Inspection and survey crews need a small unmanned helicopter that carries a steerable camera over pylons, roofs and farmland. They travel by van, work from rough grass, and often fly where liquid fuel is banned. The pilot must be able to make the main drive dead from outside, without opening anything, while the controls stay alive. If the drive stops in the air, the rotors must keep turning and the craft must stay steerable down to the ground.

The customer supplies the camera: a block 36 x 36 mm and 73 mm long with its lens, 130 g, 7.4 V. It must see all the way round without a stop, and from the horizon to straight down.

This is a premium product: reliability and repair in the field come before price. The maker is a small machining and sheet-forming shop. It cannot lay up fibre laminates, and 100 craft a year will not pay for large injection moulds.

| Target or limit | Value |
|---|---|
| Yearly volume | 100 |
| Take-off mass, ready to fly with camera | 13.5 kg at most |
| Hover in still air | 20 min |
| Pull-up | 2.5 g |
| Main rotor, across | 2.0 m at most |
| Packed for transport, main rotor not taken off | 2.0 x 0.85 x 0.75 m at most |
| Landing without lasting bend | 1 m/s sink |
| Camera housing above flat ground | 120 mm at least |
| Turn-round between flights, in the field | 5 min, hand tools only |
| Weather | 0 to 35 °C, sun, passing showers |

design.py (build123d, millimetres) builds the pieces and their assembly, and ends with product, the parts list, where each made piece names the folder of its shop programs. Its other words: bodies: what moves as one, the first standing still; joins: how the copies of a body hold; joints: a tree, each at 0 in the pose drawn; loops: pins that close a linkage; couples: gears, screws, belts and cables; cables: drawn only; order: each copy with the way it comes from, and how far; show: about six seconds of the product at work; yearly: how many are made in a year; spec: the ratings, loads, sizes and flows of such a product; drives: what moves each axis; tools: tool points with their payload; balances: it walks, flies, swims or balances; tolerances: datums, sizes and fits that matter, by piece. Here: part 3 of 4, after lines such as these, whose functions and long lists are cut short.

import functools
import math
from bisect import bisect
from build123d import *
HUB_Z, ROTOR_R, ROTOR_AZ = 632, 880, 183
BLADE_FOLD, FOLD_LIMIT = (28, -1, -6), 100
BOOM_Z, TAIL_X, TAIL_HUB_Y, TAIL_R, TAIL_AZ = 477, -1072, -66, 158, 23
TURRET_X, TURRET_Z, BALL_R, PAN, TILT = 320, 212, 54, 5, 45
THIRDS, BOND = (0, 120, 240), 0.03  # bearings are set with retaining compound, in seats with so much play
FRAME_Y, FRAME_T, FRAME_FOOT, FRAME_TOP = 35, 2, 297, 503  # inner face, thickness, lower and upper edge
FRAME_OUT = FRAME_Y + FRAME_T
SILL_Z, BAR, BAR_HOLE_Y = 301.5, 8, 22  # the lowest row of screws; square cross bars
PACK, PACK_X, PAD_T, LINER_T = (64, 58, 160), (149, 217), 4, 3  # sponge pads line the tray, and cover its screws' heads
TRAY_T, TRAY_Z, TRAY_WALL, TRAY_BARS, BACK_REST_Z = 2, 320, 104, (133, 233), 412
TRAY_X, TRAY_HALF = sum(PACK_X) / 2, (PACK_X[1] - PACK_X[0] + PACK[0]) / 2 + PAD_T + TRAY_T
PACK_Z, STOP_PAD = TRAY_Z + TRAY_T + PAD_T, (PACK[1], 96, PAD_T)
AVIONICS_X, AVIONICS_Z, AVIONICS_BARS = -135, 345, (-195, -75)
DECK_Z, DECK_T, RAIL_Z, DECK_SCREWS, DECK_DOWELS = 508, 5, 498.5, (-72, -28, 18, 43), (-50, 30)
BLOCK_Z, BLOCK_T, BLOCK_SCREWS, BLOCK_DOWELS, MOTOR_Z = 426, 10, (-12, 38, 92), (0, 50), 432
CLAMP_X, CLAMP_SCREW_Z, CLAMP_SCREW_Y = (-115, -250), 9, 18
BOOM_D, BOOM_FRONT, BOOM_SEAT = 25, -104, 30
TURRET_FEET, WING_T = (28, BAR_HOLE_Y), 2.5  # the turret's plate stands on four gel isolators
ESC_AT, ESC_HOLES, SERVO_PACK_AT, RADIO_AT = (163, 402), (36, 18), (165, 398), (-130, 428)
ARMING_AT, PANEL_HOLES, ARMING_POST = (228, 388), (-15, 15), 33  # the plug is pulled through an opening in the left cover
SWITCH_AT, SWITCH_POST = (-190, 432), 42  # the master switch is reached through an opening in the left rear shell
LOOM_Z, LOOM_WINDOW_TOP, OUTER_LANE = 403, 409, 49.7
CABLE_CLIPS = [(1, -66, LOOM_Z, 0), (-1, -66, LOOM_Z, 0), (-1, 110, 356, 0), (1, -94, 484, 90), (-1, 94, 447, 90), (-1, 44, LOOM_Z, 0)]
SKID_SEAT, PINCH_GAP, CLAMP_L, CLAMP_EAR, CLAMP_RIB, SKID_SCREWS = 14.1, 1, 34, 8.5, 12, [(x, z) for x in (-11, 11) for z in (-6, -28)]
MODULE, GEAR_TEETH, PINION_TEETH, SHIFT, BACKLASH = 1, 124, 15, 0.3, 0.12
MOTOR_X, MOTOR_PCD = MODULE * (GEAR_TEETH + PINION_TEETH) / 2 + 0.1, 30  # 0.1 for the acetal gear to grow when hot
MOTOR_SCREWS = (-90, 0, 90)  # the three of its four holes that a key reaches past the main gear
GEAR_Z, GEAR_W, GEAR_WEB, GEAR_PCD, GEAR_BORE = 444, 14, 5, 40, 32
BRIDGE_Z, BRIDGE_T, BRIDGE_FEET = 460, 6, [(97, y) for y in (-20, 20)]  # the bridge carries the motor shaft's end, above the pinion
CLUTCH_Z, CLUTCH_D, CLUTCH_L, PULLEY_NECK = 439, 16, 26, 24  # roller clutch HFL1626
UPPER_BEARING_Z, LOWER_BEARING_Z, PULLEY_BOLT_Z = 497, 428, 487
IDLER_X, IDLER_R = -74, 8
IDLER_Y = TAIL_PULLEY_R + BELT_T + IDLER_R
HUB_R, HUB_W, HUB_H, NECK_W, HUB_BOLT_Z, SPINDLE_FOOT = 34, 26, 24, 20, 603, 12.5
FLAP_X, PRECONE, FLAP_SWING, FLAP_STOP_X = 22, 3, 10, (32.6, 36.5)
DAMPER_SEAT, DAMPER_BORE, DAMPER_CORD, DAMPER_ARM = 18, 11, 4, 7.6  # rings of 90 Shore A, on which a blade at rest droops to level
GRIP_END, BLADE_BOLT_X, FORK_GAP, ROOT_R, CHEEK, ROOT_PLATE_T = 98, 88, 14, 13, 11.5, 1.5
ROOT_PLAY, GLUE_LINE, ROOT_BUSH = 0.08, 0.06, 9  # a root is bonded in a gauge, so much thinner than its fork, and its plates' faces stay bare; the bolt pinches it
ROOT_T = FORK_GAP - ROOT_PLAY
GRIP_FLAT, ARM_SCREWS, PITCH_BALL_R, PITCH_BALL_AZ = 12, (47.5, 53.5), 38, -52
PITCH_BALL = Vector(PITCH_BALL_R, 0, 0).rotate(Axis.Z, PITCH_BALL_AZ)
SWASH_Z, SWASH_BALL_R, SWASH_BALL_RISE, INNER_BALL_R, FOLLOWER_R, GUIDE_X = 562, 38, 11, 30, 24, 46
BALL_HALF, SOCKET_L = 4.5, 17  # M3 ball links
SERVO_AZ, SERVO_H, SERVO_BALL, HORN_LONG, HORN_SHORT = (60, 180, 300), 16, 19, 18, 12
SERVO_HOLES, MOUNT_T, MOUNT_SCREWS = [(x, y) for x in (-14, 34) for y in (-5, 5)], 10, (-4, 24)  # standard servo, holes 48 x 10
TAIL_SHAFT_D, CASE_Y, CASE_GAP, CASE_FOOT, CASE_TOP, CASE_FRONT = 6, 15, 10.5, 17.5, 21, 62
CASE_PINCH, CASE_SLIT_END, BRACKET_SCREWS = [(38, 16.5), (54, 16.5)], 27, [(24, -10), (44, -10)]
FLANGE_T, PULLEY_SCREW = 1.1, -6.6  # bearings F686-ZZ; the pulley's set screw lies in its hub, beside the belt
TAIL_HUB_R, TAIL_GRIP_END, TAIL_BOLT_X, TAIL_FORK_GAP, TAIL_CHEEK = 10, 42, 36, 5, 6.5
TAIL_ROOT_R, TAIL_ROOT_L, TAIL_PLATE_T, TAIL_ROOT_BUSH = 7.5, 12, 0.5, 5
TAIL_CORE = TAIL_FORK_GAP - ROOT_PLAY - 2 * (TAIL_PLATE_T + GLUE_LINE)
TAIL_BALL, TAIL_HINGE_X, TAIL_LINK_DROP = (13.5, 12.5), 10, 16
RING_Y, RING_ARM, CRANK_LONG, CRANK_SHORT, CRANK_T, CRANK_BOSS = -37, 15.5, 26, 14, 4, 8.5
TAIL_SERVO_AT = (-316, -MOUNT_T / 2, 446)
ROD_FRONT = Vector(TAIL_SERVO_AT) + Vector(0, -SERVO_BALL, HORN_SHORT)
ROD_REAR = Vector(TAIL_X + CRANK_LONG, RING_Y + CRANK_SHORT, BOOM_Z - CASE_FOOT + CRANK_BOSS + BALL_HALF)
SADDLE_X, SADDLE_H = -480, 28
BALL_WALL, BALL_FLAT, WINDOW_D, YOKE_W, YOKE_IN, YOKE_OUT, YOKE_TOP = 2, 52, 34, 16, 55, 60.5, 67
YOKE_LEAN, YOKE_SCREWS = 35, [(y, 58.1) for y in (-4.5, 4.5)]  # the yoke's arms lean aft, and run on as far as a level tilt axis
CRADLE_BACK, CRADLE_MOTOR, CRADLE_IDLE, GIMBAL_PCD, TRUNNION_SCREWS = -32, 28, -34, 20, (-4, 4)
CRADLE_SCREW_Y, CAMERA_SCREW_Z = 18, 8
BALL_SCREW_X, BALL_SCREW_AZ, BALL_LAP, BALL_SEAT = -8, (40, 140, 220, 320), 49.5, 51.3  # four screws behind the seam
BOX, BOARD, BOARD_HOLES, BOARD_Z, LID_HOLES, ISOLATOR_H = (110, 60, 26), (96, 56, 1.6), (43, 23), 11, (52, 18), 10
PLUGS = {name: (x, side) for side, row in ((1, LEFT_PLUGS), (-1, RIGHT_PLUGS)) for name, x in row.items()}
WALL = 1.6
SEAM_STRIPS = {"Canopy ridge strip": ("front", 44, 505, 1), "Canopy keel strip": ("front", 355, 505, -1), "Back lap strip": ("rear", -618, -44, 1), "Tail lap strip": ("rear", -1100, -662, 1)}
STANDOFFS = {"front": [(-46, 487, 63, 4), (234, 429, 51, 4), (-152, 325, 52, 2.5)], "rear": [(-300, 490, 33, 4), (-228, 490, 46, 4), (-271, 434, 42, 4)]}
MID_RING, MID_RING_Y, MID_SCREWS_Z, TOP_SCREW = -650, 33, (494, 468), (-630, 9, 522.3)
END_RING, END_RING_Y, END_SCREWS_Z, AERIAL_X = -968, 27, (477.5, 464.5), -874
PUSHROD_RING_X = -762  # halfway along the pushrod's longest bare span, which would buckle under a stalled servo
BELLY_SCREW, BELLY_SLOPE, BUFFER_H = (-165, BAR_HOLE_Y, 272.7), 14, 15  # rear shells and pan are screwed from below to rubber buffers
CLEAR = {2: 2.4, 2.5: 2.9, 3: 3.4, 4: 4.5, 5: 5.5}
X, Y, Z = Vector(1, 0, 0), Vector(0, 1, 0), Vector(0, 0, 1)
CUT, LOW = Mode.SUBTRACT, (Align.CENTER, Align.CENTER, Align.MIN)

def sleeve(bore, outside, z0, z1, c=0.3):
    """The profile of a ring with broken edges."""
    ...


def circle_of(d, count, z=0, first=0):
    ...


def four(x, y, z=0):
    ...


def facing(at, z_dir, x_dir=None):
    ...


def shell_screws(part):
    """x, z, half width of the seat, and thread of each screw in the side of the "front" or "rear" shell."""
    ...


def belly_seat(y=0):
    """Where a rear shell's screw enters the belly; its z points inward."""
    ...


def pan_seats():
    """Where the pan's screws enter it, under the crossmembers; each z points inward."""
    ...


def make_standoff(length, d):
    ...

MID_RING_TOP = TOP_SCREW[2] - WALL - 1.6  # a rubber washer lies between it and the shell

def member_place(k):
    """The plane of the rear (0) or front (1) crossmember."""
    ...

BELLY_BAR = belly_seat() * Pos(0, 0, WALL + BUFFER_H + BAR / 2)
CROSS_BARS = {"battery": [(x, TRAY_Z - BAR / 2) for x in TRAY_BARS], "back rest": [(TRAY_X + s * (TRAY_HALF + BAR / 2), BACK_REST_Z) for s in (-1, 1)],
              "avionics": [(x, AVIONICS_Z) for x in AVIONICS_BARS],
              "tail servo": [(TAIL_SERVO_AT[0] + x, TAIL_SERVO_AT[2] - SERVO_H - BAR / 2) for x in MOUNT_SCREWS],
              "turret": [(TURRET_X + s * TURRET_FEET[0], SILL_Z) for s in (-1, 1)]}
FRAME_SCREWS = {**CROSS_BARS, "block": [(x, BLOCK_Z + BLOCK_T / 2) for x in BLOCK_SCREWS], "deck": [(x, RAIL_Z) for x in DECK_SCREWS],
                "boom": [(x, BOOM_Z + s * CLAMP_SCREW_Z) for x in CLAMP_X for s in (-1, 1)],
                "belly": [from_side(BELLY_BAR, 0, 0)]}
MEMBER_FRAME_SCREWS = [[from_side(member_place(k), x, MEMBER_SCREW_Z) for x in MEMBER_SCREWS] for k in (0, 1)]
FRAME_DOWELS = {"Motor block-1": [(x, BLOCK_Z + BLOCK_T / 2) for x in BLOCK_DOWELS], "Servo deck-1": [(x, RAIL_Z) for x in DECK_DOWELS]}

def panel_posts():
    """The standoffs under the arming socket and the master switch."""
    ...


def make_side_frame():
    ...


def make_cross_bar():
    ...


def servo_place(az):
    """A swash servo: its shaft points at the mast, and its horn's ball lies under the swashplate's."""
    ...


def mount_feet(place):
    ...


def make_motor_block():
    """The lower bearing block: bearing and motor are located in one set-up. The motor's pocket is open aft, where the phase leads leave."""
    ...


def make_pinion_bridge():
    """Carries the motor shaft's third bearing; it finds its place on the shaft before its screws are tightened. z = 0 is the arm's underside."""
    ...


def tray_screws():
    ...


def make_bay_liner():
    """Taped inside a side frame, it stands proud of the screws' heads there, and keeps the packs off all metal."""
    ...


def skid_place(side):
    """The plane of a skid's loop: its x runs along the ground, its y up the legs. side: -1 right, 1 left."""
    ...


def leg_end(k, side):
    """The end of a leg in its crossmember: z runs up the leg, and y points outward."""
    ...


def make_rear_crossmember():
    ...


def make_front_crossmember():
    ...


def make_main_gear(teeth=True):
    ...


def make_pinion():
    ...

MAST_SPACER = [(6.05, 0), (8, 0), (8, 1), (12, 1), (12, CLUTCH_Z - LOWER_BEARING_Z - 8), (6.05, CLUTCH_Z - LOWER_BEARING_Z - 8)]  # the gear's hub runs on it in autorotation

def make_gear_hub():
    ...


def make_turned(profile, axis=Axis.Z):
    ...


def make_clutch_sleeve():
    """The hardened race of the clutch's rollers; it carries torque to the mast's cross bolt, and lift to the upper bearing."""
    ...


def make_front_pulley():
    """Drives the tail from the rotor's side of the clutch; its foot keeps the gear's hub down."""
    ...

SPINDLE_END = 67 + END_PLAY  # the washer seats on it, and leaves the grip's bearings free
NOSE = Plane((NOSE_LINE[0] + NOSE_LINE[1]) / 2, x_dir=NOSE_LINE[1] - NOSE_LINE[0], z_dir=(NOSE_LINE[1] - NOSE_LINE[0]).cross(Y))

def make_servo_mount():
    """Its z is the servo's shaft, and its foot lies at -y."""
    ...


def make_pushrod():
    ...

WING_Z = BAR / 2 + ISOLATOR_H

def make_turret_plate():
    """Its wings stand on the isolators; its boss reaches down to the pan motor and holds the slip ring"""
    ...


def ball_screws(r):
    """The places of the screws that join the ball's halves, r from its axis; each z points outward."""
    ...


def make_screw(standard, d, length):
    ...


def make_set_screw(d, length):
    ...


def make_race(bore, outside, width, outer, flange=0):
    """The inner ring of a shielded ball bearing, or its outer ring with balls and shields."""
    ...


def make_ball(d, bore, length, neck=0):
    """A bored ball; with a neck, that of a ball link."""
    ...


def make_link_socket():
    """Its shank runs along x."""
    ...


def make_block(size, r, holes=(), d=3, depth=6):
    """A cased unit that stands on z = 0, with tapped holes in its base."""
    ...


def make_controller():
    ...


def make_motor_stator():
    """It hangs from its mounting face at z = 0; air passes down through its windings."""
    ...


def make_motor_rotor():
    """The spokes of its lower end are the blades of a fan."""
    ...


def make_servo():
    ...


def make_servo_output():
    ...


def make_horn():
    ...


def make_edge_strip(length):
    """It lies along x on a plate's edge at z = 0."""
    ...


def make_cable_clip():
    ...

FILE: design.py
def make_arming_socket():
    with BuildPart() as socket:
        add(make_block((39, 16, 3), 3, [(x, 0, 0) for x in PANEL_HOLES], CLEAR[4], 3))
        add(make_block((22, 16, 16), 2))
        with Locations((0, 0, 8)):
            Box(19, 10, 8, align=LOW, mode=CUT)
    return socket.part


def make_arming_plug():
    with BuildPart() as plug:
        Box(19.04, 10.04, 8, align=LOW)
        add(Pos(0, 0, 8) * make_block((22, 13, 16), 3))
    return plug.part


def make_switch():
    with BuildPart() as switch:
        add(make_block((39, 16, 3), 3, [(x, 0, 0) for x in PANEL_HOLES], CLEAR[4], 3))
        add(make_block((22, 16, 8), 2))
        with Locations((0, 0, 4)):
            Box(12, 6, 4, align=LOW, mode=CUT)
    return switch.part


# ---------------------------------------------------------------- where the copies lie, and in what order they go in
PLACES, BODIES, JOINS, ORDER, JOINTS, LOOPS, FASTENERS = {}, {"frame": []}, [], [], [], [], {}
WORLD, FLIP, ALONG_X, ROTOR = Location(), Rot(180, 0, 0), Rot(0, 90, 0), Rot(0, 0, ROTOR_AZ)


def numbers(v):
    return [round(c, 4) + 0.0 for c in Vector(v)]


def point(place, at=(0, 0, 0)):
    return numbers((place * Pos(at)).position)


def way(place, along=Z):
    return numbers((place * Pos(along)).position - place.position)


def copy(piece, place=WORLD, body="frame"):
    PLACES.setdefault(piece, []).append(place)
    name = f"{piece}-{len(PLACES[piece])}"
    BODIES.setdefault(body, []).append(name)
    return name


def put(steps, copies, come_from=None, travel=40, **more):
    step = {"put": [copies] if isinstance(copies, str) else list(copies), **more}
    steps.append(step if come_from is None else {**step, "from": numbers(come_from), "travel": travel})


def fit(steps, piece, place, body="frame", along=Z, travel=40):
    """Adds a copy that comes from one of its own axes."""
    name = copy(piece, place, body)
    put(steps, name, way(place, along) if steps else None, travel)
    return name


def fit_group(steps, name, inner, come_from=None, travel=40, **more):
    steps.append({"group": name, "steps": inner})
    put(steps, "@" + name, come_from, travel, **more)


def screws(steps, kind, d, length, places, body="frame", travel=0):
    """Cap, button or flanged screws; all come from the first one's z."""
    piece = f"{kind} screw M{d}x{length}"
    if kind != "Flanged":
        FASTENERS[piece] = ({"Cap": "ISO4762", "Button": "ISO7380"}[kind], d, length)
    names = [copy(piece, place, body) for place in places]
    put(steps, names, way(places[0]), travel or length + 2)
    return names


def bearing(steps, size, place, housing, outer_body, inner_body, along=Z, travel=30):
    """A ball bearing that is bonded into its housing; gives its inner ring."""
    outer, inner = copy(f"Bearing {size} outer", place, outer_body), copy(f"Bearing {size} inner", place, inner_body)
    put(steps, [outer, inner], way(place, along), travel)
    JOINS.append([outer, housing, "glue"])
    return inner


def joint(name, kind, on, moves, place, along=Z, at=(0, 0, 0), **more):
    JOINTS.append({"name": name, "type": kind, "on": on, "moves": moves, "at": point(place, at), "axis": way(place, along), **more})


def loop(a, b, place, **more):
    LOOPS.append({"between": [a, b], "at": point(place), "axis": way(place), "type": "ball", **more})


def ball_link(name, piece, ends):
    """A rod with a ball link at each end; an end is the ball's place (z toward its screw's head) and its body. Gives the steps that build it."""
    a, b = (place.position for place, _ in ends)
    length = {"Servo rod": 20, "Pitch rod": 40}.get(piece, 0)
    steps = []
    fit(steps, piece, facing((a + b) / 2 + (b - a).normalized() * length / 2, b - a), name)
    for (place, body), toward in zip(ends, (b - a, a - b)):
        toward = toward.normalized()
        normal = Vector(way(place))
        socket = copy("Link socket", facing(place.position, normal - toward * normal.dot(toward), toward), name)
        put(steps, [socket, copy("Link ball", place, body)], -toward, 15)
    joint(name, "ball", ends[0][1], name, ends[0][0], range=[-20, 20])
    loop(name, ends[1][1], ends[1][0])
    return steps


def servo(name, place, horn_turn, limit):
    """A servo in its mount, with its horn. Gives the steps that build it."""
    steps, body = [], f"{name} horn"
    fit(steps, "Servo mount", place)
    output = copy("Servo output", place, body)
    put(steps, [copy("Servo case", place), output], way(place), 45)
    screws(steps, "Cap", 3, 10, [place * Pos(x, y, 2.5) for x, y in SERVO_HOLES])
    JOINS.append([fit(steps, "Servo horn", place * Rot(0, 0, horn_turn), body, travel=10), output, "press"])  # a 25-tooth spline
    screws(steps, "Button", 3, 6, [place * Pos(0, 0, 14.5)], body)
    joint(name, "hinge", "frame", body, place, range=[-limit, limit])
    return steps


def side_screws(side, *names, at=()):
    screws(ORDER, "Cap", 3, 8, [facing((x, side * FRAME_OUT, z), side * Y) for x, z in sum((FRAME_SCREWS[name] for name in names), list(at))], travel=80)


def side_pins(side, block):
    """Dowels that are driven through a side frame into a bearing block."""
    pins = [copy("Dowel", facing((x, side * (FRAME_OUT - 8), z), side * Y)) for x, z in FRAME_DOWELS[block]]
    put(ORDER, pins, side * Y, 80)
    JOINS.extend([pin, block, "press"] for pin in pins)


def bars(name):
    return [copy("Cross bar", Pos(x, 0, z)) for x, z in CROSS_BARS[name]]


def outside(side, at):
    """On the outer face of a side frame."""
    return facing((at[0], side * FRAME_OUT, at[1]), side * Y, X)


ARMING, SWITCH = outside(1, ARMING_AT) * Pos(0, 0, ARMING_POST), outside(1, SWITCH_AT) * Pos(0, 0, SWITCH_POST)

def side_frame(side):
    """A side frame with its standoffs and the units that it carries."""
    steps = []
    plate = fit(steps, "Side frame", facing((0, FRAME_OUT if side > 0 else -FRAME_Y, 0), -Y, X))
    posts = STANDOFFS["front"] + STANDOFFS["rear"] + panel_posts() * (side > 0)
    for x, z, length, _ in posts:
        fit(steps, f"Standoff {length}", outside(side, (x, z)))
    screws(steps, "Button", 4, 8, [facing((x, side * FRAME_Y, z), -side * Y) for x, z, _, _ in posts])
    strips = [("Long edge strip", AVIONICS_X, LOOM_WINDOW_TOP, -Z, X)] + [("Edge strip", 15, 416, -Z, X), ("Edge strip", 38, 393, -X, Z)] * (side > 0)
    JOINS.extend([fit(steps, piece, facing((x, side * (FRAME_Y + FRAME_T / 2), z), out, along), travel=5), plate, "glue"] for piece, x, z, out, along in strips)
    JOINS.extend([fit(steps, "Cable clip", outside(side, at) * Rot(0, 0, -side * slope)), plate, "glue"] for on, *at, slope in CABLE_CLIPS if on == side)
    JOINS.append([fit(steps, "Receiver" if side > 0 else "Telemetry modem", outside(side, RADIO_AT)), plate, "glue"])  # foam tape
    if side > 0:
        fit(steps, "Speed controller", outside(1, ESC_AT))
        screws(steps, "Button", 3, 8, [outside(1, ESC_AT) * Pos(p) * FLIP for p in four(*ESC_HOLES, -FRAME_T)])
        fit(steps, "Arming socket", ARMING)
        put(steps, [copy("Master switch", SWITCH), copy("Master switch slide", SWITCH * Pos(3, 0, 4))], Y, 20)
        screws(steps, "Button", 4, 10, [place * Pos(x, 0, 3) for place in (ARMING, SWITCH) for x in PANEL_HOLES], travel=20)
    else:
        pack = fit(steps, "Servo battery", outside(-1, SERVO_PACK_AT))
        strap = copy("Servo battery strap", outside(-1, SERVO_PACK_AT) * Pos(0, 0, 10))
        put(steps, strap, in_place="tied")
        JOINS.extend([[strap, pack, "tie"], [strap, plate, "tie"]])
    liner = fit(steps, "Bay liner", facing((0, FRAME_Y if side > 0 else LINER_T - FRAME_Y, 0), -Y, X), along=side * Z, travel=20)
    JOINS.append([liner, plate, "glue"])  # foam tape
    return steps


def main_drive():
    """Built on the bench: the motor block, and the mast with pulley, clutch and gear."""
    steps = []
    block = fit(steps, "Motor block", Pos(0, 0, BLOCK_Z))
    bearing(steps, "6001", Pos(0, 0, LOWER_BEARING_Z), block, "frame", "rotor")
    mast, gear, bolt = [], [], Pos(0, 0, PULLEY_BOLT_Z) * ROTOR
    fit(mast, "Mast", ROTOR, "rotor")
    race = fit(mast, "Clutch sleeve", ROTOR, "rotor", -Z, 80)
    fit(mast, "Front pulley", Pos(0, 0, BOOM_Z) * ROTOR, "rotor", -Z, 80)
    screws(mast, "Cap", 4, 30, [bolt * facing(Y * PULLEY_NECK / 2, Y)], "rotor", 70)
    fit(mast, "Lock nut M4", bolt * facing(-Y * PULLEY_NECK / 2, -Y), "rotor", travel=70)
    hub = fit(gear, "Gear hub", Pos(0, 0, CLUTCH_Z), "rotor")
    clutch = fit(gear, "Roller clutch", Pos(0, 0, CLUTCH_Z), "rotor")
    fit(gear, "Main gear", Pos(0, 0, GEAR_Z), "rotor")
    screws(gear, "Button", 3, 10, [Pos(p) for p in circle_of(GEAR_PCD, 6, GEAR_Z + GEAR_WEB, 30)], "rotor")
    fit_group(mast, "main gear", gear, -Z, 50)
    JOINS.extend([[clutch, hub, "press"], [clutch, race, "clamp"]])
    fit(steps, "Mast spacer", Pos(0, 0, LOWER_BEARING_Z + 8), "rotor")
    fit_group(steps, "mast", mast, Z, 50)
    joint("mast", "hinge", "frame", "rotor", Pos(0, 0, HUB_Z), -Z)
    return steps


def build_motor():
    """The motor goes up between the frames with its pinion on; after belly pan, bridge and its three screws it comes out the same way."""
    steps, motor = [], Pos(MOTOR_X, 0, MOTOR_Z)
    shaft = motor * Rot(0, 0, 2 * 360 / PINION_TEETH)
    put(steps, [copy("Motor stator", motor), copy("Motor rotor", shaft, "motor")])
    JOINS.append([fit(steps, "Pinion", shaft * Pos(0, 0, GEAR_Z - MOTOR_Z), "motor"), "Motor rotor-1", "glue"])  # retaining compound, besides the set screw
    fit(steps, "Set screw M4x4", shaft * facing((6.5, 0, GEAR_Z - MOTOR_Z - 4.5), X), "motor", travel=30)
    fit_group(ORDER, "motor", steps, -Z, 210)
    screws(ORDER, "Cap", 4, 10, [motor * Rot(0, 0, az) * Pos(MOTOR_PCD / 2, 0, BLOCK_Z + BLOCK_T - MOTOR_Z) for az in MOTOR_SCREWS], travel=110)
    joint("motor", "hinge", "frame", "motor", motor, -Z)
    steps = []
    bearing(steps, "686", Pos(MOTOR_X, 0, BRIDGE_Z), fit(steps, "Pinion bridge", Pos(0, 0, BRIDGE_Z)), "frame", "motor", -Z)
    fit_group(ORDER, "pinion bridge", steps, Z, 110)
    screws(ORDER, "Cap", 4, 40, [Pos(*foot, BRIDGE_Z + BRIDGE_T) for foot in BRIDGE_FEET])


def battery_tray():
    steps = []
    tray = fit(steps, "Battery tray", Pos(TRAY_X, 0, TRAY_Z))
    put(steps, bars("battery"), -Z, 20)
    screws(steps, "Button", 3, 8, [Pos(x, y, TRAY_Z + TRAY_T) for x, y in tray_screws()])
    JOINS.extend([fit(steps, "Battery pad", Pos(x, 0, PACK_Z - PAD_T), travel=110), tray, "glue"] for x in PACK_X)
    for s in (-1, 1):
        place = facing((TRAY_X + s * (TRAY_HALF - TRAY_T), 0, TRAY_Z + TRAY_WALL - STOP_PAD[1] / 2), -s * X, Y)
        JOINS.append([fit(steps, "Stop pad", place, travel=10), tray, "glue"])
    return steps


def avionics():
    steps, base = [], Pos(AVIONICS_X, 0, AVIONICS_Z + BAR / 2)
    floor = base * Pos(0, 0, TRAY_T + ISOLATOR_H)
    fit(steps, "Avionics box", floor)
    fit(steps, "Flight control board", floor * Pos(0, 0, BOARD_Z))  # with a conformal coat, barometer and sockets masked
    screws(steps, "Button", 3, 6, [floor * Pos(p) for p in four(*BOARD_HOLES, BOARD_Z + BOARD[2])])
    fit(steps, "Avionics lid", floor * Pos(0, 0, BOARD_Z))
    screws(steps, "Cap", 2.5, 20, [floor * Pos(p) for p in four(*LID_HOLES, BOX[2])])
    put(steps, [copy("Isolator", base * Pos(p)) for p in four(*BOARD_HOLES, TRAY_T)], -Z, 20)
    fit(steps, "Avionics tray", base, along=-Z)
    screws(steps, "Button", 3, 6, [base * Pos(p) * FLIP for p in four(*BOARD_HOLES)])
    put(steps, bars("avionics"), -Z, 20)
    screws(steps, "Button", 3, 8, [base * Pos(p) for p in four(AVIONICS_BARS[1] - AVIONICS_X, BAR_HOLE_Y, TRAY_T)])
    return steps


def build_chassis():
    """Each cross piece is screwed to the left frame as it is set in; the right frame closes the chassis."""
    def mount(name, steps):
        fit_group(ORDER, name, steps, -Y, 130)
        side_screws(1, name)

    ORDER.extend(side_frame(1))
    fit_group(ORDER, "main drive", main_drive(), -Y, 130)
    side_pins(1, "Motor block-1")
    side_screws(1, "block")
    place = facing(TAIL_SERVO_AT, -Y, X)
    tail_servo = servo("tail servo", place, 90, 14)
    put(tail_servo, bars("tail servo"), -Z, 20)
    screws(tail_servo, "Cap", 3, 12, [Pos(p - Z * BAR) * FLIP for p in mount_feet(place)])
    front, rear = place * Pos(0, HORN_SHORT, SERVO_BALL), Pos(ROD_REAR)
    pushrod, *links = ball_link("pushrod", "Pushrod", [(front, "tail servo horn"), (rear, "bellcrank")])
    mount("boom", tail_boom(pushrod["put"]))
    # The endless belt is drawn through the boom, dropped over the mast on to the front pulley, and looped round the tail pulley before its shaft goes in.
    # Sliding the boom in its clamps, 3 each way, tensions it; the ball links then trim the pushrod's length
    put(ORDER, copy("Tail pulley", TAIL, "tail rotor"), -X, 40)
    put(ORDER, copy("Tail belt", Pos(0, 0, BOOM_Z)), in_place="threaded")
    build_tail_shaft()
    build_deck()
    mount("tail servo", tail_servo)
    ORDER.extend(links)
    screws(ORDER, "Button", 3, 14, [front * Pos(0, 0, BALL_HALF)], "tail servo horn")
    screws(ORDER, "Button", 3, 16, [rear * Pos(0, 0, BALL_HALF)], "bellcrank")
    mount("battery", battery_tray())
    put(ORDER, [*bars("back rest"), copy("Cross bar", BELLY_BAR)], -Y, 110)
    side_screws(1, "back rest", "belly")
    mount("turret", turret_mount())
    mount("avionics", avionics())
    fit_group(ORDER, "right frame", side_frame(-1), path=[[0, -2.5, 0], [0, 0, -3.5], [0, -90, 0]])  # under the deck's overhang
    for block in FRAME_DOWELS:
        side_pins(-1, block)
    side_screws(-1, *FRAME_SCREWS)
    for k, piece in enumerate(("Rear crossmember", "Front crossmember")):  # they go up into the frames' notches
        fit(ORDER, piece, member_place(k), along=-Z, travel=50)
        for side in (-1, 1):
            side_screws(side, at=MEMBER_FRAME_SCREWS[k])
    build_motor()
    for place in (*pan_seats(), *[belly_seat(s * BELLY_SCREW[1]) for s in (-1, 1)]):
        fit(ORDER, "Rubber buffer", place * Pos(0, 0, WALL), along=-Z, travel=10)
    for x in PACK_X:
        pack, strap = fit(ORDER, "Flight battery", Pos(x, 0, PACK_Z), travel=220), copy("Battery strap", Pos(x, 0, (TRAY_Z + PACK_Z + PACK[2]) / 2))
        put(ORDER, strap, in_place="tied")
        JOINS.extend([strap, other, "tie"] for other in (pack, "Battery tray-1"))


def build_deck():
    """The servo deck with servos and guide comes down over the mast; the idlers then go in behind the belt."""
    steps = []
    deck = fit(steps, "Servo deck", Pos(0, 0, DECK_Z))
    bearing(steps, "6001", Pos(0, 0, UPPER_BEARING_Z), deck, "frame", "rotor", -Z)
    for k, az in enumerate(SERVO_AZ, 1):
        inner, place = servo(f"servo {k}", servo_place(az), 0, 30), servo_place(az) * Pos(HORN_LONG, 0, SERVO_BALL)
        top = Rot(0, 0, az) * facing((SWASH_BALL_R, 0, SWASH_Z), X)
        fit_group(inner, f"servo link {k}", ball_link(f"servo link {k}", "Servo rod", [(place, f"servo {k} horn"), (top, "swash outer")]), way(place), 20)
        screws(inner, "Button", 3, 14, [place * Pos(0, 0, BALL_HALF)], f"servo {k} horn")
        fit_group(steps, f"servo {k}", inner, Z, 70)
        screws(steps, "Cap", 3, 10, [Pos(p - Z * DECK_T) * FLIP for p in mount_feet(servo_place(az))])
    fit(steps, "Swash guide", Pos(GUIDE_X, 0, DECK_Z), travel=80)
    screws(steps, "Cap", 3, 12, [Pos(GUIDE_X, s * 6, DECK_Z - DECK_T) * FLIP for s in (-1, 1)])
    idlers = [Pos(IDLER_X, side * IDLER_Y, BOOM_Z) for side in (1, -1)]
    fit_group(ORDER, "servo deck", steps, Z, 160)
    side_pins(1, deck)
    side_screws(1, "deck")
    for k, place in enumerate(idlers, 1):
        steps = []
        bearing(steps, "623", place * Pos(0, 0, -2), fit(steps, "Idler", place, f"idler {k}"), f"idler {k}", "frame", -Z)
        put(ORDER, copy("Idler post", place), path=[[-12, 0, 0], [0, -90, 0]])
        fit_group(ORDER, f"idler {k}", steps, -Z, 50)
        screws(ORDER, "Cap", 3, 35, [place * Pos(0, 0, -2) * FLIP])
        joint(f"idler {k}", "hinge", "frame", f"idler {k}", place)


TAIL = facing((TAIL_X, 0, BOOM_Z), -Y, X) * Rot(0, 0, TAIL_AZ)  # z runs outboard along the tail shaft


def tail_boom(pushrod):
    """The boom with its clamps, fairing rings and tail case."""
    steps, at = [], Pos(TAIL_X, 0, BOOM_Z)
    boom = fit(steps, "Boom", at * Pos(BOOM_SEAT, 0, 0))
    for piece, x in (("Mid ring", MID_RING), ("Pushrod ring", PUSHROD_RING_X), ("Aerial ring", AERIAL_X), ("End ring", END_RING)):
        fit(steps, piece, Pos(x, 0, BOOM_Z), along=-X, travel=x - TAIL_X + 20)
    JOINS.extend([ring, boom, "glue"] for ring in ("Pushrod ring-1", "Aerial ring-1"))
    JOINS.extend([fit(steps, "Insert M4", facing((MID_RING, s * MID_RING_Y, z), s * Y), travel=8), "Mid ring-1", "press"] for s in (-1, 1) for z in MID_SCREWS_Z)  # knurled, set hot
    JOINS.extend([fit(steps, "Rubber washer", Pos(TOP_SCREW[0], s * TOP_SCREW[1], MID_RING_TOP + 0.3), travel=5), "Mid ring-1", "glue"] for s in (-1, 1))
    JOINS.append([fit(steps, "Aerial", Pos(AERIAL_X, 0, BOOM_Z - 22) * FLIP), "Aerial ring-1", "glue"])
    aft = (ROD_REAR - ROD_FRONT).normalized()
    put(steps, pushrod, aft, 760)
    # A carbon tube keeps the pushrod's longest span from buckling
    JOINS.append([fit(steps, "Pushrod sleeve", facing(ROD_FRONT + aft * 26, aft), "pushrod", -Z, 300), *pushrod, "glue"])
    for x in CLAMP_X:
        halves = [Pos(x, 0, BOOM_Z), Pos(x, 0, BOOM_Z) * FLIP]
        JOINS.extend([fit(steps, "Boom clamp", place), boom, "clamp"] for place in halves)
        for place in halves:
            screws(steps, "Cap", 3, 25, [place * Pos(0, CLAMP_SCREW_Y, 17)])
    saddle = fit(steps, "Saddle", Pos(SADDLE_X, 0, BOOM_Z))
    JOINS.extend([[saddle, boom, "glue"], [fit(steps, "Satellite receiver", Pos(SADDLE_X, 0, BOOM_Z + SADDLE_H)), saddle, "glue"]])  # foam tape
    inner = []
    case = fit(inner, "Tail case", at)
    for s in (1, -1):
        place = at * facing((0, s * (CASE_GAP - FLANGE_T), 0), s * Y)
        outer, ring = copy("Bearing F686 outer", place), copy("Bearing F686 inner", place, "tail rotor")
        put(inner, [outer, ring], path=[[0, -s * 6, 0], [-40, 0, 0]])
        JOINS.append([outer, case, "glue"])
    fit_group(steps, "tail case", inner, -X, 50)
    screws(steps, "Button", 3, 25, [at * facing((x, -CASE_Y, z), -Y) for x, z in CASE_PINCH])
    JOINS.append([case, boom, "clamp"])
    return steps


def build_tail_shaft():
    at = Pos(TAIL_X, 0, BOOM_Z)
    fit(ORDER, "Tail shaft", TAIL, "tail rotor", travel=40)
    fit(ORDER, "Set screw M3x4", TAIL * facing((-6.5, 0, PULLEY_SCREW), -X), "tail rotor", travel=12)
    joint("tail rotor", "hinge", "frame", "tail rotor", TAIL, at=(0, 0, -TAIL_HUB_Y))
    # Pitch slider and bellcrank
    slider, place, fixed = [], TAIL * Pos(0, 0, -RING_Y), facing((TAIL_X, RING_Y, BOOM_Z), -Y, X)
    ring = fit(slider, "Slider ring", fixed, "slider ring")
    race = bearing(slider, "MR148", fixed * Pos(0, 0, -2), ring, "slider ring", "slider")
    fit(slider, "Ball stud", fixed * facing((0, -RING_ARM, 0), Y), "slider ring", -Z, 15)
    sleeve_ = fit(slider, "Slider", place, "slider", -Z)
    JOINS.extend([[race, sleeve_, "glue"], [fit(slider, "Spider", TAIL * Pos(0, 0, -TAIL_HUB_Y - TAIL_LINK_DROP), "slider"), sleeve_, "glue"]])
    fit_group(ORDER, "slider", slider, -Y, 60)
    joint("tail slider", "turn-slide", "tail rotor", "slider", place, range={"slide": [-5.5, 5.5], "turn": [-10, 10]})
    joint("slider ring", "hinge", "slider", "slider ring", place)
    pivot, steps = at * Pos(CRANK_LONG, RING_Y, -CASE_FOOT), []
    fit(steps, "Crank bracket", at * Pos(0, 0, -CASE_FOOT))
    fit(steps, "Bellcrank", pivot, "bellcrank")
    fit(steps, "Pivot bush", pivot)
    screws(steps, "Button", 4, 10, [pivot * Pos(0, 0, 5.2)])
    fit_group(ORDER, "bellcrank", steps, -Z, 40)
    screws(ORDER, "Button", 3, 8, [at * Pos(x, y, -CASE_FOOT - 4) * FLIP for x, y in BRACKET_SCREWS])
    joint("bellcrank", "hinge", "frame", "bellcrank", pivot, range=[-12, 12])
    LOOPS.append({"between": ["bellcrank", "slider ring"], "type": "slot", "at": point(at, (0, RING_Y, -RING_ARM)), "axis": [1, 0, 0], "along": [0, 0, 1]})


def build_tail_rotor():
    steps, centre = [], TAIL * Pos(0, 0, -TAIL_HUB_Y)
    fit(steps, "Tail hub", centre, "tail rotor")
    for k, az in enumerate(THIRDS, 1):
        arm, body, inner = centre * Rot(0, 0, az), f"tail grip {k}", []
        grip = fit(inner, "Tail grip", arm, body)
        for x in (12, 16):
            bearing(inner, "MR105", arm * Pos(x, 0, 0) * ALONG_X, grip, body, "tail rotor", travel=35)
        fit(inner, "Tail shim", arm * Pos(20, 0, 0) * ALONG_X, body, travel=30)
        put(inner, [copy("Thrust bearing F5 seat", arm * Pos(21, 0, 0) * ALONG_X, body), copy("Thrust bearing F5 race", arm * Pos(21, 0, 0) * ALONG_X, "tail rotor")], way(arm, X), 30)
        # The screw's shoulder seats on a hard washer, and leaves the grip's bearings 0.2 of end play
        fit(steps, "Tail seat washer", arm * Pos(TAIL_HUB_R, 0, 0) * ALONG_X, "tail rotor")
        fit(steps, "Tail spacer", arm * Pos(TAIL_HUB_R + 1, 0, 0) * ALONG_X, "tail rotor")
        fit_group(steps, body, inner, way(arm, X), 20)
        fit(steps, "Tail spindle screw", arm * Pos(25, 0, 0) * ALONG_X, "tail rotor")
        joint(f"tail pitch {k}", "hinge", "tail rotor", body, arm, -X, range=[-25, 25])
    fit_group(ORDER, "tail head", steps, -Y, 30)
    fit(ORDER, "Set screw M4x6", centre * facing((-8.5, 0, -2), -X), "tail rotor", travel=15)
    fit(ORDER, "Washer M3 large", centre * Pos(0, 0, 6), "tail rotor")
    screws(ORDER, "Button", 3, 6, [centre * Pos(0, 0, 6.8)], "tail rotor")
    for k, az in enumerate(THIRDS, 1):
        arm, body, link = centre * Rot(0, 0, az), f"tail grip {k}", f"tail link {k}"
        top, eye = Vector(*TAIL_BALL, 0), Vector(TAIL_HINGE_X, TAIL_BALL[1], -TAIL_LINK_DROP)
        put(ORDER, [copy("Tail link", arm * facing(top, Y, eye - top), link), copy("Tail link ball", arm * facing(top, Y), body), copy("Tail link bush", arm * facing(eye, Y), "slider")], way(arm, Y), 4)
        screws(ORDER, "Cap", 2, 10, [arm * facing(top + Y * 3, Y)], body)
        screws(ORDER, "Cap", 2, 8, [arm * facing(eye + Y * 2.5, Y)], "slider")
        joint(link, "hinge", "slider", link, arm, Y, eye, range=[-15, 15])
        loop(link, body, arm * facing(top, Y))
        bolt, steps = arm * Pos(TAIL_BOLT_X, 0, 0), []
        blade_ = fit(steps, "Tail blade", bolt * FLIP, body)
        plates = [fit(steps, "Tail root plate", bolt * Pos(0, 0, z), body, along, 10) for z, along in ((TAIL_CORE / 2 + GLUE_LINE, Z), (-TAIL_CORE / 2 - GLUE_LINE - TAIL_PLATE_T, -Z))]
        JOINS.extend([other, blade_, "glue"] for other in (*plates, fit(steps, "Tail blade bush", bolt, body)))
        fit_group(ORDER, f"tail blade {k}", steps, way(bolt, X), 30)
        fit(ORDER, "Tail blade bolt", bolt * Pos(0, 0, -TAIL_CHEEK) * FLIP, body, travel=20)
        fit(ORDER, "Lock nut M3", bolt * Pos(0, 0, TAIL_CHEEK), body, travel=15)


HEAD = Pos(0, 0, HUB_Z) * ROTOR


def build_head():
    # Swashplate
    steps, swash, still = [], Pos(0, 0, SWASH_Z) * ROTOR, Pos(0, 0, SWASH_Z)
    outer = fit(steps, "Swash outer ring", still, "swash outer")
    race = bearing(steps, "6806", still * Pos(0, 0, -3.5), outer, "swash outer", "swash inner")
    inner = fit(steps, "Swash inner ring", swash, "swash inner")
    seat_ = copy("Swash bearing race", swash, "swash inner")
    eye = copy("Swash bearing ball", swash, "swash ball")
    put(steps, [seat_, eye], -Z, 30)
    JOINS.extend([[race, inner, "glue"], [seat_, inner, "glue"], [fit(steps, "Swash sleeve", swash, "swash ball"), eye, "glue"]])
    tops = [HEAD * Rot(0, 0, az) * facing(PITCH_BALL, -Y) for az in THIRDS]
    for k, (az, top) in enumerate(zip(THIRDS, tops), 1):
        low = swash * Rot(0, 0, az + PITCH_BALL_AZ) * facing((INNER_BALL_R, 0, SWASH_BALL_RISE), X)
        fit_group(steps, f"pitch link {k}", ball_link(f"pitch link {k}", "Pitch rod", [(low, "swash inner"), (top, f"grip {k}")]), way(low), 20)
        screws(steps, "Button", 3, 14, [low * Pos(0, 0, BALL_HALF)], "swash inner")
    fit_group(ORDER, "swashplate", steps, Z, 110)
    roller = still * Pos(SWASH_BALL_R - BALL_HALF + 10, 0, 0) * ALONG_X
    fit(ORDER, "Guide roller", roller, "guide roller")
    fit(ORDER, "Guide screw", roller * Pos(0, 0, 10), "swash outer")
    joint("guide roller", "slide", "swash outer", "guide roller", roller, range=[-1, 1])  # it also rolls in the guide's slot
    for az in SERVO_AZ:
        screws(ORDER, "Button", 3, 14, [still * Rot(0, 0, az) * facing(X * (SWASH_BALL_R + BALL_HALF), X)], "swash outer")
    joint("collective", "slide", "rotor", "swash ball", still, range=[-9, 9])
    joint("cyclic", "ball", "swash ball", "swash inner", still, range=[-9, 9])
    joint("swash bearing", "hinge", "swash inner", "swash outer", still)
    LOOPS.append({"between": ["frame", "guide roller"], "type": "slot", "at": [GUIDE_X, 0, SWASH_Z], "axis": [1, 0, 0], "along": [0, 0, 1]})
    # Hub with its three grips. Each spindle flaps on a ground pin, in a PTFE-lined bush, against its two dampers
    steps = []
    hub = fit(steps, "Hub", HEAD, "rotor")
    for k, az in enumerate(THIRDS, 1):
        arm, body, inner = HEAD * Rot(0, 0, az), f"spindle {k}", []
        spindle, pin = fit(inner, "Spindle", arm, body), arm * facing((FLAP_X, 0, 0), Y)
        JOINS.append([fit(inner, "Flap bush", pin, body), spindle, "press"])
        dampers = [fit(inner, "Damper", arm * Pos(FLAP_X + s * DAMPER_ARM, 0, 0) * ALONG_X, body, s * Z) for s in (-1, 1)]
        JOINS.append([fit(inner, "Flap stop", arm, body, X), spindle, "press"])
        fit_group(steps, body, inner, way(arm, X), 40)
        fit(steps, "Flap pin", pin * Pos(0, 0, -HUB_W / 2) * FLIP, "rotor")
        fit(steps, "Washer M6", pin * Pos(0, 0, HUB_W / 2), "rotor", travel=12)
        fit(steps, "Lock nut M6", pin * Pos(0, 0, HUB_W / 2 + 1.6), "rotor", travel=11)
        joint(f"flap {k}", "hinge", "rotor", body, pin, -Z, range=[PRECONE - FLAP_SWING, PRECONE + FLAP_SWING], holds_by=[dampers[1], hub])
    for k, az in enumerate(THIRDS, 1):
        arm, body, spindle, inner = HEAD * Rot(0, 0, az), f"grip {k}", f"spindle {k}", []
        grip = fit(inner, "Blade grip", arm, body)
        bearing(inner, "688", arm * Pos(39.5, 0, 0) * ALONG_X, grip, body, spindle, travel=65)
        fit(inner, "Grip ring", arm, body, X, 60)
        bearing(inner, "688", arm * Pos(56.5, 0, 0) * ALONG_X, grip, body, spindle, travel=50)
        fit(inner, "Pitch arm", arm, body, -Y)
        screws(inner, "Cap", 3, 12, [arm * facing((x, -GRIP_FLAT - 4.5, 0), -Y) for x in ARM_SCREWS], body)
        fit_group(steps, body, inner, way(arm, X), 60)
        fit(steps, "Grip shim", arm * Pos(61.5, 0, 0) * ALONG_X, body, travel=45)
        put(steps, [copy("Thrust bearing F8 seat", arm * Pos(62, 0, 0) * ALONG_X, body), copy("Thrust bearing F8 race", arm * Pos(62, 0, 0) * ALONG_X, spindle)], way(arm, X), 45)
        fit(steps, "Spindle washer", arm * Pos(SPINDLE_END, 0, 0) * ALONG_X, spindle)
        screws(steps, "Cap", 5, 12, [arm * Pos(SPINDLE_END + 2, 0, 0) * ALONG_X], spindle)
        joint(f"pitch {k}", "hinge", spindle, body, arm, -X, range=[-20, 20])
    fit_group(ORDER, "head", steps, Z, 60)
    fit(ORDER, "Head cap", HEAD * Pos(0, 0, HUB_H / 2), "rotor")
    screws(ORDER, "Button", 4, 12, [HEAD * Pos(0, 0, HUB_H / 2 + 2.5)], "rotor")
    # Follower
    pivot, steps = HEAD * Pos(0, 0, HUB_BOLT_Z - HUB_Z), []
    ball_ = swash * facing((FOLLOWER_R, 0, SWASH_BALL_RISE), X)
    arm = fit(steps, "Follower arm", pivot, "follower")
    put(steps, [copy("Follower link", ball_ * facing((0, 0, 0), Z, way(ball_.inverse())), "follower link"), copy("Follower ball", ball_, "swash inner")], -Z, 30)
    JOINS.append([fit(steps, "Follower pin", pivot * facing((FOLLOWER_R, -6, 0), Y), "follower"), arm, "press"])
    fit_group(ORDER, "follower", steps, path=[way(HEAD, X * 5), [0, 0, 2], way(HEAD, X * 60)])
    for s in (-1, 1):
        fit(ORDER, "Pivot bush", pivot * facing((0, s * NECK_W / 2, 0), s * Y), "rotor", travel=10)
    screws(ORDER, "Cap", 4, 40, [pivot * facing((0, -NECK_W / 2 - 5.2, 0), -Y)], "rotor")
    fit(ORDER, "Lock nut M4", pivot * facing((0, NECK_W / 2 + 5.2, 0), Y), "rotor", travel=10)
    screws(ORDER, "Button", 3, 14, [ball_ * Pos(0, 0, BALL_HALF)], "swash inner")
    joint("follower", "hinge", "rotor", "follower", pivot, Y, range=[-24, 24])
    joint("follower link", "hinge", "follower", "follower link", pivot, Y, (FOLLOWER_R, 0, 0), range=[-30, 30])
    loop("follower link", "swash inner", ball_)
    for k, top in enumerate(tops, 1):
        screws(ORDER, "Button", 3, 14, [top * Pos(0, 0, BALL_HALF)], f"grip {k}")


def build_blades():
    for k, (az, fold) in enumerate(zip(THIRDS, BLADE_FOLD), 1):
        bolt, steps = HEAD * Rot(0, 0, az) * Pos(BLADE_BOLT_X, 0, 0), []
        root, body = bolt * Rot(0, 0, fold), f"blade {k}"
        blade_ = fit(steps, "Main blade", root, body)
        strip, fill = fit(steps, "Nose strip", root * NOSE.location, body, -Z, 10), copy("Nose fill", root, body)
        put(steps, fill, in_place="poured")
        plates = [fit(steps, "Root plate", root * Pos(0, 0, z), body, along, 10) for z, along in ((ROOT_T / 2 - ROOT_PLATE_T, Z), (-ROOT_T / 2, -Z))]
        JOINS.extend([other, blade_, "glue"] for other in (strip, fill, *plates, fit(steps, "Blade bush", bolt, body)))
        fit_group(ORDER, f"blade {k}", steps, way(bolt, X), 40)
        fit(ORDER, "Blade bolt", bolt * Pos(0, 0, CHEEK), f"grip {k}")
        fit(ORDER, "Lock nut M6", bolt * Pos(0, 0, -CHEEK) * FLIP, f"grip {k}", travel=10)
        joint(f"fold {k}", "hinge", f"grip {k}", f"blade {k}", bolt, range=[-FOLD_LIMIT - fold, FOLD_LIMIT - fold],
              holds_by=[f"Blade grip-{k}", plates[0]], **{"after": {"fold 1": -BLADE_FOLD[0]}} if k == 2 else {})


def build_skids():
    """A skid is laid into its two seats from the side. The clamps' screws take 2 N m."""
    for side in (-1, 1):
        skid = fit(ORDER, "Skid", skid_place(side), along=-side * Z, travel=60)
        for k in (0, 1):
            end = member_place(k) * leg_end(k, side)
            JOINS.append([fit(ORDER, "Skid clamp", end, along=Y, travel=30), skid, "clamp"])
            screws(ORDER, "Cap", 4, 16, [end * facing((x, CLAMP_EAR, z), Y) for x, z in SKID_SCREWS])


PANNED = Pos(TURRET_X, 0, TURRET_Z) * Rot(0, 0, PAN)
LEANING, TILTED = PANNED * Rot(0, -YOKE_LEAN, 0), PANNED * Rot(0, TILT, 0)


def turret_mount():
    steps, place = [], Pos(TURRET_X, 0, SILL_Z)
    fit(steps, "Turret plate", place)
    rotor = copy("Pan motor rotor", PANNED * Pos(0, 0, YOKE_TOP), "yoke")
    put(steps, [copy("Pan motor stator", place * Pos(0, 0, -BAR / 2) * FLIP), rotor], -Z, 30)
    screws(steps, "Cap", 2.5, 25, [place * Pos(p) for p in circle_of(32, 4, WING_Z + WING_T, 45)])
    ring = copy("Slip ring rotor", place * Pos(0, 0, BAR / 2), "yoke")
    put(steps, [copy("Slip ring", place * Pos(0, 0, BAR / 2)), ring], Z, 40)
    screws(steps, "Button", 2.5, 8, [place * Pos(p) for p in circle_of(18, 2, BAR / 2 + 2, 90)])
    JOINS.append([ring, rotor, "glue"])
    # On its isolators the turret bounces at 13 Hz and rocks at 4, under the rotor's 18 to 26 and far under the blades' 55 to 78
    put(steps, [copy("Gel isolator", place * Pos(p) * FLIP) for p in four(*TURRET_FEET, WING_Z)], -Z, 40)
    put(steps, bars("turret"), -Z, 30)
    screws(steps, "Button", 3, 6, [place * Pos(p) for p in four(*TURRET_FEET, WING_Z + WING_T)])
    joint("pan", "hinge", "frame", "yoke", PANNED)
    return steps


def build_turret():
    steps = []
    head = fit(steps, "Yoke head", PANNED, "yoke")
    JOINS.append([fit(steps, "Cable sleeve", PANNED * Pos(0, 0, YOKE_TOP - 10), "yoke", travel=15), head, "glue"])
    fit(steps, "Yoke", LEANING, "yoke", -X, 10)
    screws(steps, "Cap", 2.5, 20, [LEANING * facing((-YOKE_W / 2, y, z), -X) for y, z in YOKE_SCREWS], "yoke")
    fit_group(ORDER, "yoke", steps, -Z, 40)
    screws(ORDER, "Cap", 2.5, 10, [PANNED * Pos(p) * FLIP for p in circle_of(GIMBAL_PCD, 2, YOKE_TOP - 7)], "yoke")
    steps = []
    cradle = fit(steps, "Camera cradle", TILTED, "ball")
    bearing(steps, "686", TILTED * facing((0, CRADLE_IDLE, 0), Y), cradle, "ball", "yoke", -Z)
    JOINS.append([fit(steps, "Cable bush", TILTED * facing((0, CRADLE_MOTOR - 3, 0), -Y), "ball", travel=6), cradle, "glue"])
    drive = LEANING * facing((0, 0, 0), Y, X)
    put(steps, [copy("Tilt motor rotor", TILTED * facing((0, CRADLE_MOTOR, 0), Y, X), "ball"), copy("Tilt motor stator", drive * Pos(0, 0, CRADLE_MOTOR + 15) * FLIP, "yoke")], way(drive), 20)
    screws(steps, "Cap", 2.5, 6, [TILTED * facing((s * GIMBAL_PCD / 2, CRADLE_MOTOR - 3, 0), -Y) for s in (-1, 1)], "ball")
    fit(steps, "Drive trunnion", drive, "yoke")
    screws(steps, "Cap", 2.5, 6, [drive * Pos(p) for p in circle_of(GIMBAL_PCD, 2, CRADLE_MOTOR + 18, 90)], "yoke")
    fit(steps, "Idle trunnion", LEANING * facing((0, 0, 0), -Y, X), "yoke")
    fit(steps, "Camera", TILTED * facing((CRADLE_BACK + 4, 0, 0), X, Z), "ball", travel=70)
    screws(steps, "Button", 2.5, 8, [TILTED * facing((CRADLE_BACK, 0, s * CAMERA_SCREW_Z), -X) for s in (-1, 1)], "ball")
    fit(steps, "Ball rear shell", TILTED, "ball", -X, 60)
    screws(steps, "Button", 2.5, 8, [TILTED * facing((CRADLE_BACK - 5, s * CRADLE_SCREW_Y, 0), -X) for s in (-1, 1)], "ball")
    front = fit(steps, "Ball front shell", TILTED, "ball", X, 60)
    for place in ball_screws(BALL_SEAT):
        fit(steps, "Ball screw", TILTED * place, "ball", travel=12)
    JOINS.append([fit(steps, "Window", TILTED * facing((48, 0, 0), X), "ball"), front, "glue"])
    fit_group(ORDER, "camera ball", steps, way(LEANING, -Z), 80)
    for s in (-1, 1):
        screws(ORDER, "Button", 2.5, 10, [LEANING * facing((x, s * YOKE_OUT, 0), s * Y) for x in TRUNNION_SCREWS], "yoke")
    joint("tilt", "hinge", "yoke", "ball", PANNED, Y, range=[-20 - TILT, 90 - TILT])


def shell_fixings(part, *sides):
    for side in sides:
        places = [(d, 10 if part == "front" else 6 if x == MID_RING else 8, facing((x, side * half, z), side * Y)) for x, z, half, d in shell_screws(part)]
        for size in sorted({place[:2] for place in places}):
            screws(ORDER, "Flanged", *size, [place[2] for place in places if place[:2] == size])


def soft_fixing(place, length):
    """A screw on a rubber washer."""
    fit(ORDER, "Rubber washer", place, travel=10)
    screws(ORDER, "Button", 3, length, [place * Pos(0, 0, 1.2)])


def seam_strips(steps, part, *halves):
    for piece in (piece for piece, (on, *_) in SEAM_STRIPS.items() if on == part):
        strip = fit(steps, piece, WORLD, along=-Y, travel=20)
        JOINS.extend([strip, half, "glue"] for half in halves)  # solvent cement


def build_rear_shell(side):
    """The left shell goes on after skids and tail rotor. With its nine screws out, the boom's clamps and the tail servo lie open."""
    if side < 0:
        fit(ORDER, "Rear shell right", WORLD, along=-Y, travel=130)
    else:
        steps = []
        seam_strips(steps, "rear", fit(steps, "Rear shell left", WORLD))
        fit_group(ORDER, "left rear shell", steps, Y, 260)
    shell_fixings("rear", side)
    x, y, z = TOP_SCREW
    soft_fixing(Pos(x, side * y, z), 12)
    soft_fixing(belly_seat(side * BELLY_SCREW[1]) * FLIP, 8)


def build_belly_pan():
    fit(ORDER, "Belly pan", WORLD, along=-Z, travel=120)
    for place in pan_seats():
        soft_fixing(place * FLIP, 8)


def build_canopy():
    """The front covers are bonded into one canopy, which slides off forward for a change of batteries."""
    steps = []
    seam_strips(steps, "front", fit(steps, "Front cover left", WORLD), "Front cover right-1")
    fit(steps, "Front cover right", WORLD, along=-Y, travel=130)
    for side, cover in ((1, "Front cover left-1"), (-1, "Front cover right-1")):
        for x, z, length, d in STANDOFFS["front"]:
            JOINS.append([fit(steps, f"Doubler M{d}", outside(side, (x, z)) * Pos(0, 0, length), along=-Z, travel=20), cover, "glue"])
    fit_group(ORDER, "canopy", steps, X, 560)
    shell_fixings("front", -1, 1)
    # The arming plug goes in through the cover; its sprung contacts hold it
    JOINS.append([fit(ORDER, "Arming plug", ARMING * Pos(0, 0, 8)), "Arming socket-1", "press"])


build_chassis()
build_head()
build_rear_shell(-1)
build_tail_rotor()
build_skids()
build_rear_shell(1)
build_belly_pan()
build_canopy()
build_turret()
build_blades()


# ---------------------------------------------------------------- cables
CABLES = []

def cable(d, finish, *points, bodies=("frame", "frame")):
    """A smooth run through its points. A point is a place, or a place and the way the cable runs there."""
    run = [Vector(p[0] if isinstance(p, tuple) and len(p) == 2 else p) for p in points]
    ways = [p[1] if isinstance(p, tuple) and len(p) == 2 else (run[k] - run[k - 1]).normalized() + (run[k + 1] - run[k]).normalized() for k, p in enumerate(points)]
    through = [[bodies[k >= len(run) - 2], numbers(p), numbers(Vector(w).normalized())] for k, (p, w) in enumerate(zip(run, ways))]
    CABLES.append({"d": d, "finish": finish, "through": through})


def lead(plug, *points, d=2.2, lane=46, finish="black rubber", beside=0):
    """A lead that comes down outside a side frame, and turns in through its window to one of the board's sockets."""
    x, side = PLUGS[plug]
    socket = Vector(AVIONICS_X + x + beside, side * (BOARD[1] / 2 - 6), AVIONICS_Z + BAR / 2 + TRAY_T + ISOLATOR_H + BOARD_Z + BOARD[2] + 2.5)
    bend = max(3 * d, 8)
    cable(d, finish, *points, (Vector(socket.X, side * lane, socket.Z + bend), -Z), (Vector(socket.X, side * (lane - bend), socket.Z), -side * Y), (socket, -side * Y))


def clipped(k, lane, up=0):
    """A place in one of the cable clips; lane is its distance from the centre plane."""
    side, x, z, slope = CABLE_CLIPS[k]
    return (x, side * lane, z + up), -X.rotate(Axis.Y, -slope)


def along_frame(plug, lane, along=-X):
    """Where a lead that runs along a side frame turns down to its socket."""
    x, side = PLUGS[plug]
    return Vector(AVIONICS_X + x, side * lane, LOOM_Z) - along * 16, along


def over_lid(plug):
    """Where a lead from between the frames goes out over the avionics lid."""
    x, side = PLUGS[plug]
    return Vector(AVIONICS_X + x, side * 35, LOOM_Z - 7), side * Y


def build_cables():
    top, inlet, red, black = PACK_Z + PACK[2], ESC_AT[0] - 44, "#c0281e rubber", "black rubber"
    socket, ring = ARMING.position + Vector(0, 9, -8), Vector(TURRET_X, 0, SILL_Z + BAR / 2 + 6)
    # The packs' leads leave their tops beside the straps, and come down outside the left frame
    (a, b), lead_x = PACK_X, 22
    cable(5, red, ((a + lead_x, -22, top), Z), ((TRAY_X, -7, top + 19), (0.62, 0.78, 0)), ((b - lead_x, 8, top), -Z))
    cable(5, black, ((a - lead_x, 14, top), Z), ((116, 36, top + 22), (-0.45, 0.9, 0)), ((103, 57, top - 4), -Z), ((101, 56, 409), -Z), ((inlet, 55, 391), X))
    cable(5, red, ((b + lead_x, 10, top), Z), ((250, 32, top + 20), (0.45, 0.9, 0)), ((262, 54, top - 6), -Z), ((264, 56, 380), -Z), ((249, 67, 361), (-0.8, 0.6, 0)), (socket + X * 6, Z))
    cable(5, red, (socket - X * 6, -Z), ((203, 79, 361), -X), ((112, 92, 380), -X), ((93, 73, 382), -Y), ((112, 54, 383), X), ((inlet, 54, 383), X))
    for k in range(3):
        out, x, z = X.rotate(Axis.Z, 150 + 12 * k), 24 - 5 * k, 408 - 5 * k
        cable(4, black, (Vector(MOTOR_X, 0, MOTOR_Z - 7) + out * 28, out), ((x, 31, z + 4), (0, 1, -0.35)), ((x + 17, 47, z), X), ((inlet, 47, z), X))
    for plug, lane in (("aux", 41), ("controller", 48)):
        lead(plug, ((inlet, lane, 419), -X), ((10, lane, 419), -X), clipped(0, lane), along_frame(plug, lane), d=1.6, lane=lane)
    # The servo battery's two leads cross behind the avionics box to the master switch, and go on from there to the board
    terminal, pack_end = SWITCH.position + Vector(0, 4, -8), SERVO_PACK_AT[0] - 52.5
    for finish, s in ((red, 1), (black, -1)):
        z = LOOM_Z - 4 + 2 * s
        cable(3.6, finish, ((pack_end, -50, z), -X), *[clipped(k, OUTER_LANE, z - LOOM_Z) for k in (5, 1)], ((-176, -52, z), -X), ((-199, -32, z), Y), ((-199, 60, z), Y), (terminal + Vector(-7, -2 * s, 0), Z))
        lead("battery", (terminal + Vector(7, -2 * s, 0), -Z), ((-176 - 2.5 * s, 66, 402), (0.3, -0.9, -0.3)), d=3.6, lane=50, finish=finish, beside=-2.5 * s)
    # The main gear stands out through both frames: the left servo's lead comes down behind it, and the right one's ahead of it
    behind = [(-5, 83, 521), (-76, 48, 506), clipped(3, 44.5), ((CABLE_CLIPS[3][1], 44.5, LOOM_Z + 20), -Z)]
    ahead = [(86, -48, 508), clipped(4, OUTER_LANE), clipped(5, OUTER_LANE, 4), ((-20, -OUTER_LANE, LOOM_Z + 4), -X), clipped(1, 40.5, 4)]
    for k, run, lane in ((1, behind, 44.5), (3, ahead, 40.5)):
        place = servo_place(SERVO_AZ[k - 1])
        lead(f"servo {k}", (point(place, (-10, 0, -24)), -Vector(way(place, X))), *run, along_frame(f"servo {k}", lane), d=3, lane=lane)
    place = servo_place(SERVO_AZ[1])
    lead("servo 2", (point(place, (30, 0, -24)), Y), (-90, 25, 514), (-97, 26, 470), (-113, 20, 425), over_lid("servo 2"), d=3)
    lead("tail servo", ((TAIL_SERVO_AT[0] + 30, 19, TAIL_SERVO_AT[2] + 4), X), (-240, 19, 444), (-190, 6, 416), over_lid("tail servo"), d=3)
    lead("receiver", ((RADIO_AT[0] - 23, 44, RADIO_AT[1]), -X), ((-164, 44, 416), -Z), d=1.6, lane=44)
    lead("modem", ((RADIO_AT[0] - 29, -44, RADIO_AT[1] - 6), -X), ((-168, -43, 412), -Z), d=1.6, lane=43)
    lead("satellite", ((SADDLE_X + 16, -8, BOOM_Z + SADDLE_H + 6), X), (-330, -8, 502), (CLAMP_X[1], -10, 500), (-205, -24, 486), (-175, -18, 425), over_lid("satellite"), lane=44)
    cable(1.8, black, ((AERIAL_X - 1, 0, BOOM_Z - 22), X + Z), ((AERIAL_X + 6, 0, BOOM_Z - 19), X), (-780, 0, 455), (MID_RING, 0, 452), (-400, -6, 420), (-300, -16, 408), (-240, -36, 400), (-195, -45, 426),
          ((RADIO_AT[0] - 29, -44, RADIO_AT[1] + 8), X))
    lead("turret", (ring - Y * 2, Z), (318, -7, 325), (312, -22, 331), (301, -36, 331), (270, -43.5, 338), clipped(2, 43.5, -3), clipped(1, 43.5, -3), along_frame("turret", 43.5), lane=43.5)
    cable(1.8, black, (ring + Y * 2, Z), (319, -2, 329), (312, -20, 338), (299, -36, 338), (270, -43, 346), clipped(2, 44, 5), clipped(1, 40.5, 8), ((RADIO_AT[0] + 29, -44, RADIO_AT[1] - 6), -X))
    lead("pan", ((TURRET_X - 20, 0, SILL_Z - 9), -X), (286, -20, 290), (277, -40, 291), (250, -47, 328), clipped(2, 46.5), clipped(1, 46.5), along_frame("pan", 46.5), d=1.6, lane=46.5)
    # Flat cables from the slip ring, inside the yoke and through the drive trunnion to the camera and the tilt motor
    gap = BALL_R + 0.8
    arc = [point(PANNED * Rot(0, -a, 0), (0, 0, gap)) for a in (4, 16, 28)] + [point(LEANING * Rot(-a, 0, 0), (0, 0, gap)) for a in (7, 20, 35, 50, 65, 78)]
    start = (point(PANNED, (0, 0, YOKE_TOP + 2.5)), -Z)
    inside = [point(LEANING, p) for p in ((0, 53.2, 7), (0, 52.6, 1.2), (0, 49, 0))]
    cable(0.3, "#c88a2a plastic", start, point(PANNED, (0.5, 0, YOKE_TOP - 9)), *arc, *inside, point(PANNED, (0, 24, 0)), (point(PANNED, (0, 18, 0)), way(PANNED, -Y)), bodies=("yoke", "ball"))
    cable(0.3, "#c88a2a plastic", (point(PANNED, (0, 47, 0.6)), way(PANNED, -Y)), point(PANNED, (0, 43, 0.8)), (point(PANNED, (0, 40, 2.5)), Z), bodies=("yoke", "yoke"))


build_cables()


def copies(name, piece):
    return [place * piece for place in PLACES[name]]


if __name__ == "__main__":
    assembly = Compound(children=[
        *copies("Side frame", make_side_frame()),  # Side frame
        *copies("Standoff 63", make_standoff(63, 4)),  # Standoff 63
        *copies("Standoff 51", make_standoff(51, 4)),  # Standoff 51
        *copies("Standoff 52", make_standoff(52, 2.5)),  # Standoff 52
        *copies("Standoff 33", make_standoff(33, 4)),  # Standoff 33
        *copies("Standoff 46", make_standoff(46, 4)),  # Standoff 46
        *copies("Standoff 42", make_standoff(42, 4)),  # Standoff 42
        *copies("Button screw M4x8", make_screw("ISO7380", 4, 8)),  # Button screw M4x8
        *copies("Long edge strip", make_edge_strip(100)),  # Long edge strip
        *copies("Edge strip", make_edge_strip(34)),  # Edge strip
        *copies("Cable clip", make_cable_clip()),  # Cable clip
        *copies("Receiver", make_block((46, 26, 13), 2)),  # Receiver
        *copies("Speed controller", make_controller()),  # Speed controller
        *copies("Button screw M3x8", make_screw("ISO7380", 3, 8)),  # Button screw M3x8
        *copies("Arming socket", make_arming_socket()),  # Arming socket
        *copies("Master switch", make_switch()),  # Master switch
        *copies("Master switch slide", make_block((5.9, 5.9, 8), 1)),  # Master switch slide
        *copies("Button screw M4x10", make_screw("ISO7380", 4, 10)),  # Button screw M4x10
        *copies("Motor block", make_motor_block()),  # Motor block
        *copies("Bearing 6001 outer", make_race(12, 28, 8, True)),  # Bearing 6001 outer
        *copies("Bearing 6001 inner", make_race(12, 28, 8, False)),  # Bearing 6001 inner
        *copies("Motor stator", make_motor_stator()),  # Motor stator
        *copies("Motor rotor", make_motor_rotor()),  # Motor rotor
        *copies("Cap screw M4x10", make_screw("ISO4762", 4, 10)),  # Cap screw M4x10
        *copies("Pinion", make_pinion()),  # Pinion
        *copies("Set screw M4x4", make_set_screw(4, 4)),  # Set screw M4x4
        *copies("Mast spacer", make_turned(MAST_SPACER)),  # Mast spacer
        *copies("Gear hub", make_gear_hub()),  # Gear hub
        *copies("Roller clutch", make_turned(sleeve(CLUTCH_D, 22, 0, CLUTCH_L))),  # Roller clutch
        *copies("Main gear", make_main_gear()),  # Main gear
        *copies("Button screw M3x10", make_screw("ISO7380", 3, 10)),  # Button screw M3x10
        *copies("Front pulley", make_front_pulley()),  # Front pulley
        *copies("Clutch sleeve", make_clutch_sleeve()),  # Clutch sleeve
        *copies("Pinion bridge", make_pinion_bridge()),  # Pinion bridge
        *copies("Dowel", make_turned(sleeve(0, 3, 0, 8))),  # Dowel
        *copies("Bay liner", make_bay_liner()),  # Bay liner
        *copies("Cross bar", make_cross_bar()),  # Cross bar
        *copies("Rear crossmember", make_rear_crossmember()),  # Rear crossmember
        *copies("Front crossmember", make_front_crossmember()),  # Front crossmember
        *copies("Servo mount", make_servo_mount()),  # Servo mount
        *copies("Servo output", make_servo_output()),  # Servo output
        *copies("Servo case", make_servo()),  # Servo case
        *copies("Cap screw M3x10", make_screw("ISO4762", 3, 10)),  # Cap screw M3x10
        *copies("Servo horn", make_horn()),  # Servo horn
        *copies("Button screw M3x6", make_screw("ISO7380", 3, 6)),  # Button screw M3x6
        *copies("Cap screw M3x12", make_screw("ISO4762", 3, 12)),  # Cap screw M3x12
        *copies("Pushrod", make_pushrod()),  # Pushrod
        *copies("Link socket", make_link_socket()),  # Link socket
        *copies("Link ball", make_ball(8, 3.05, 2 * BALL_HALF, 4.4)),  # Link ball
        *copies("Turret plate", make_turret_plate()),  # Turret plate
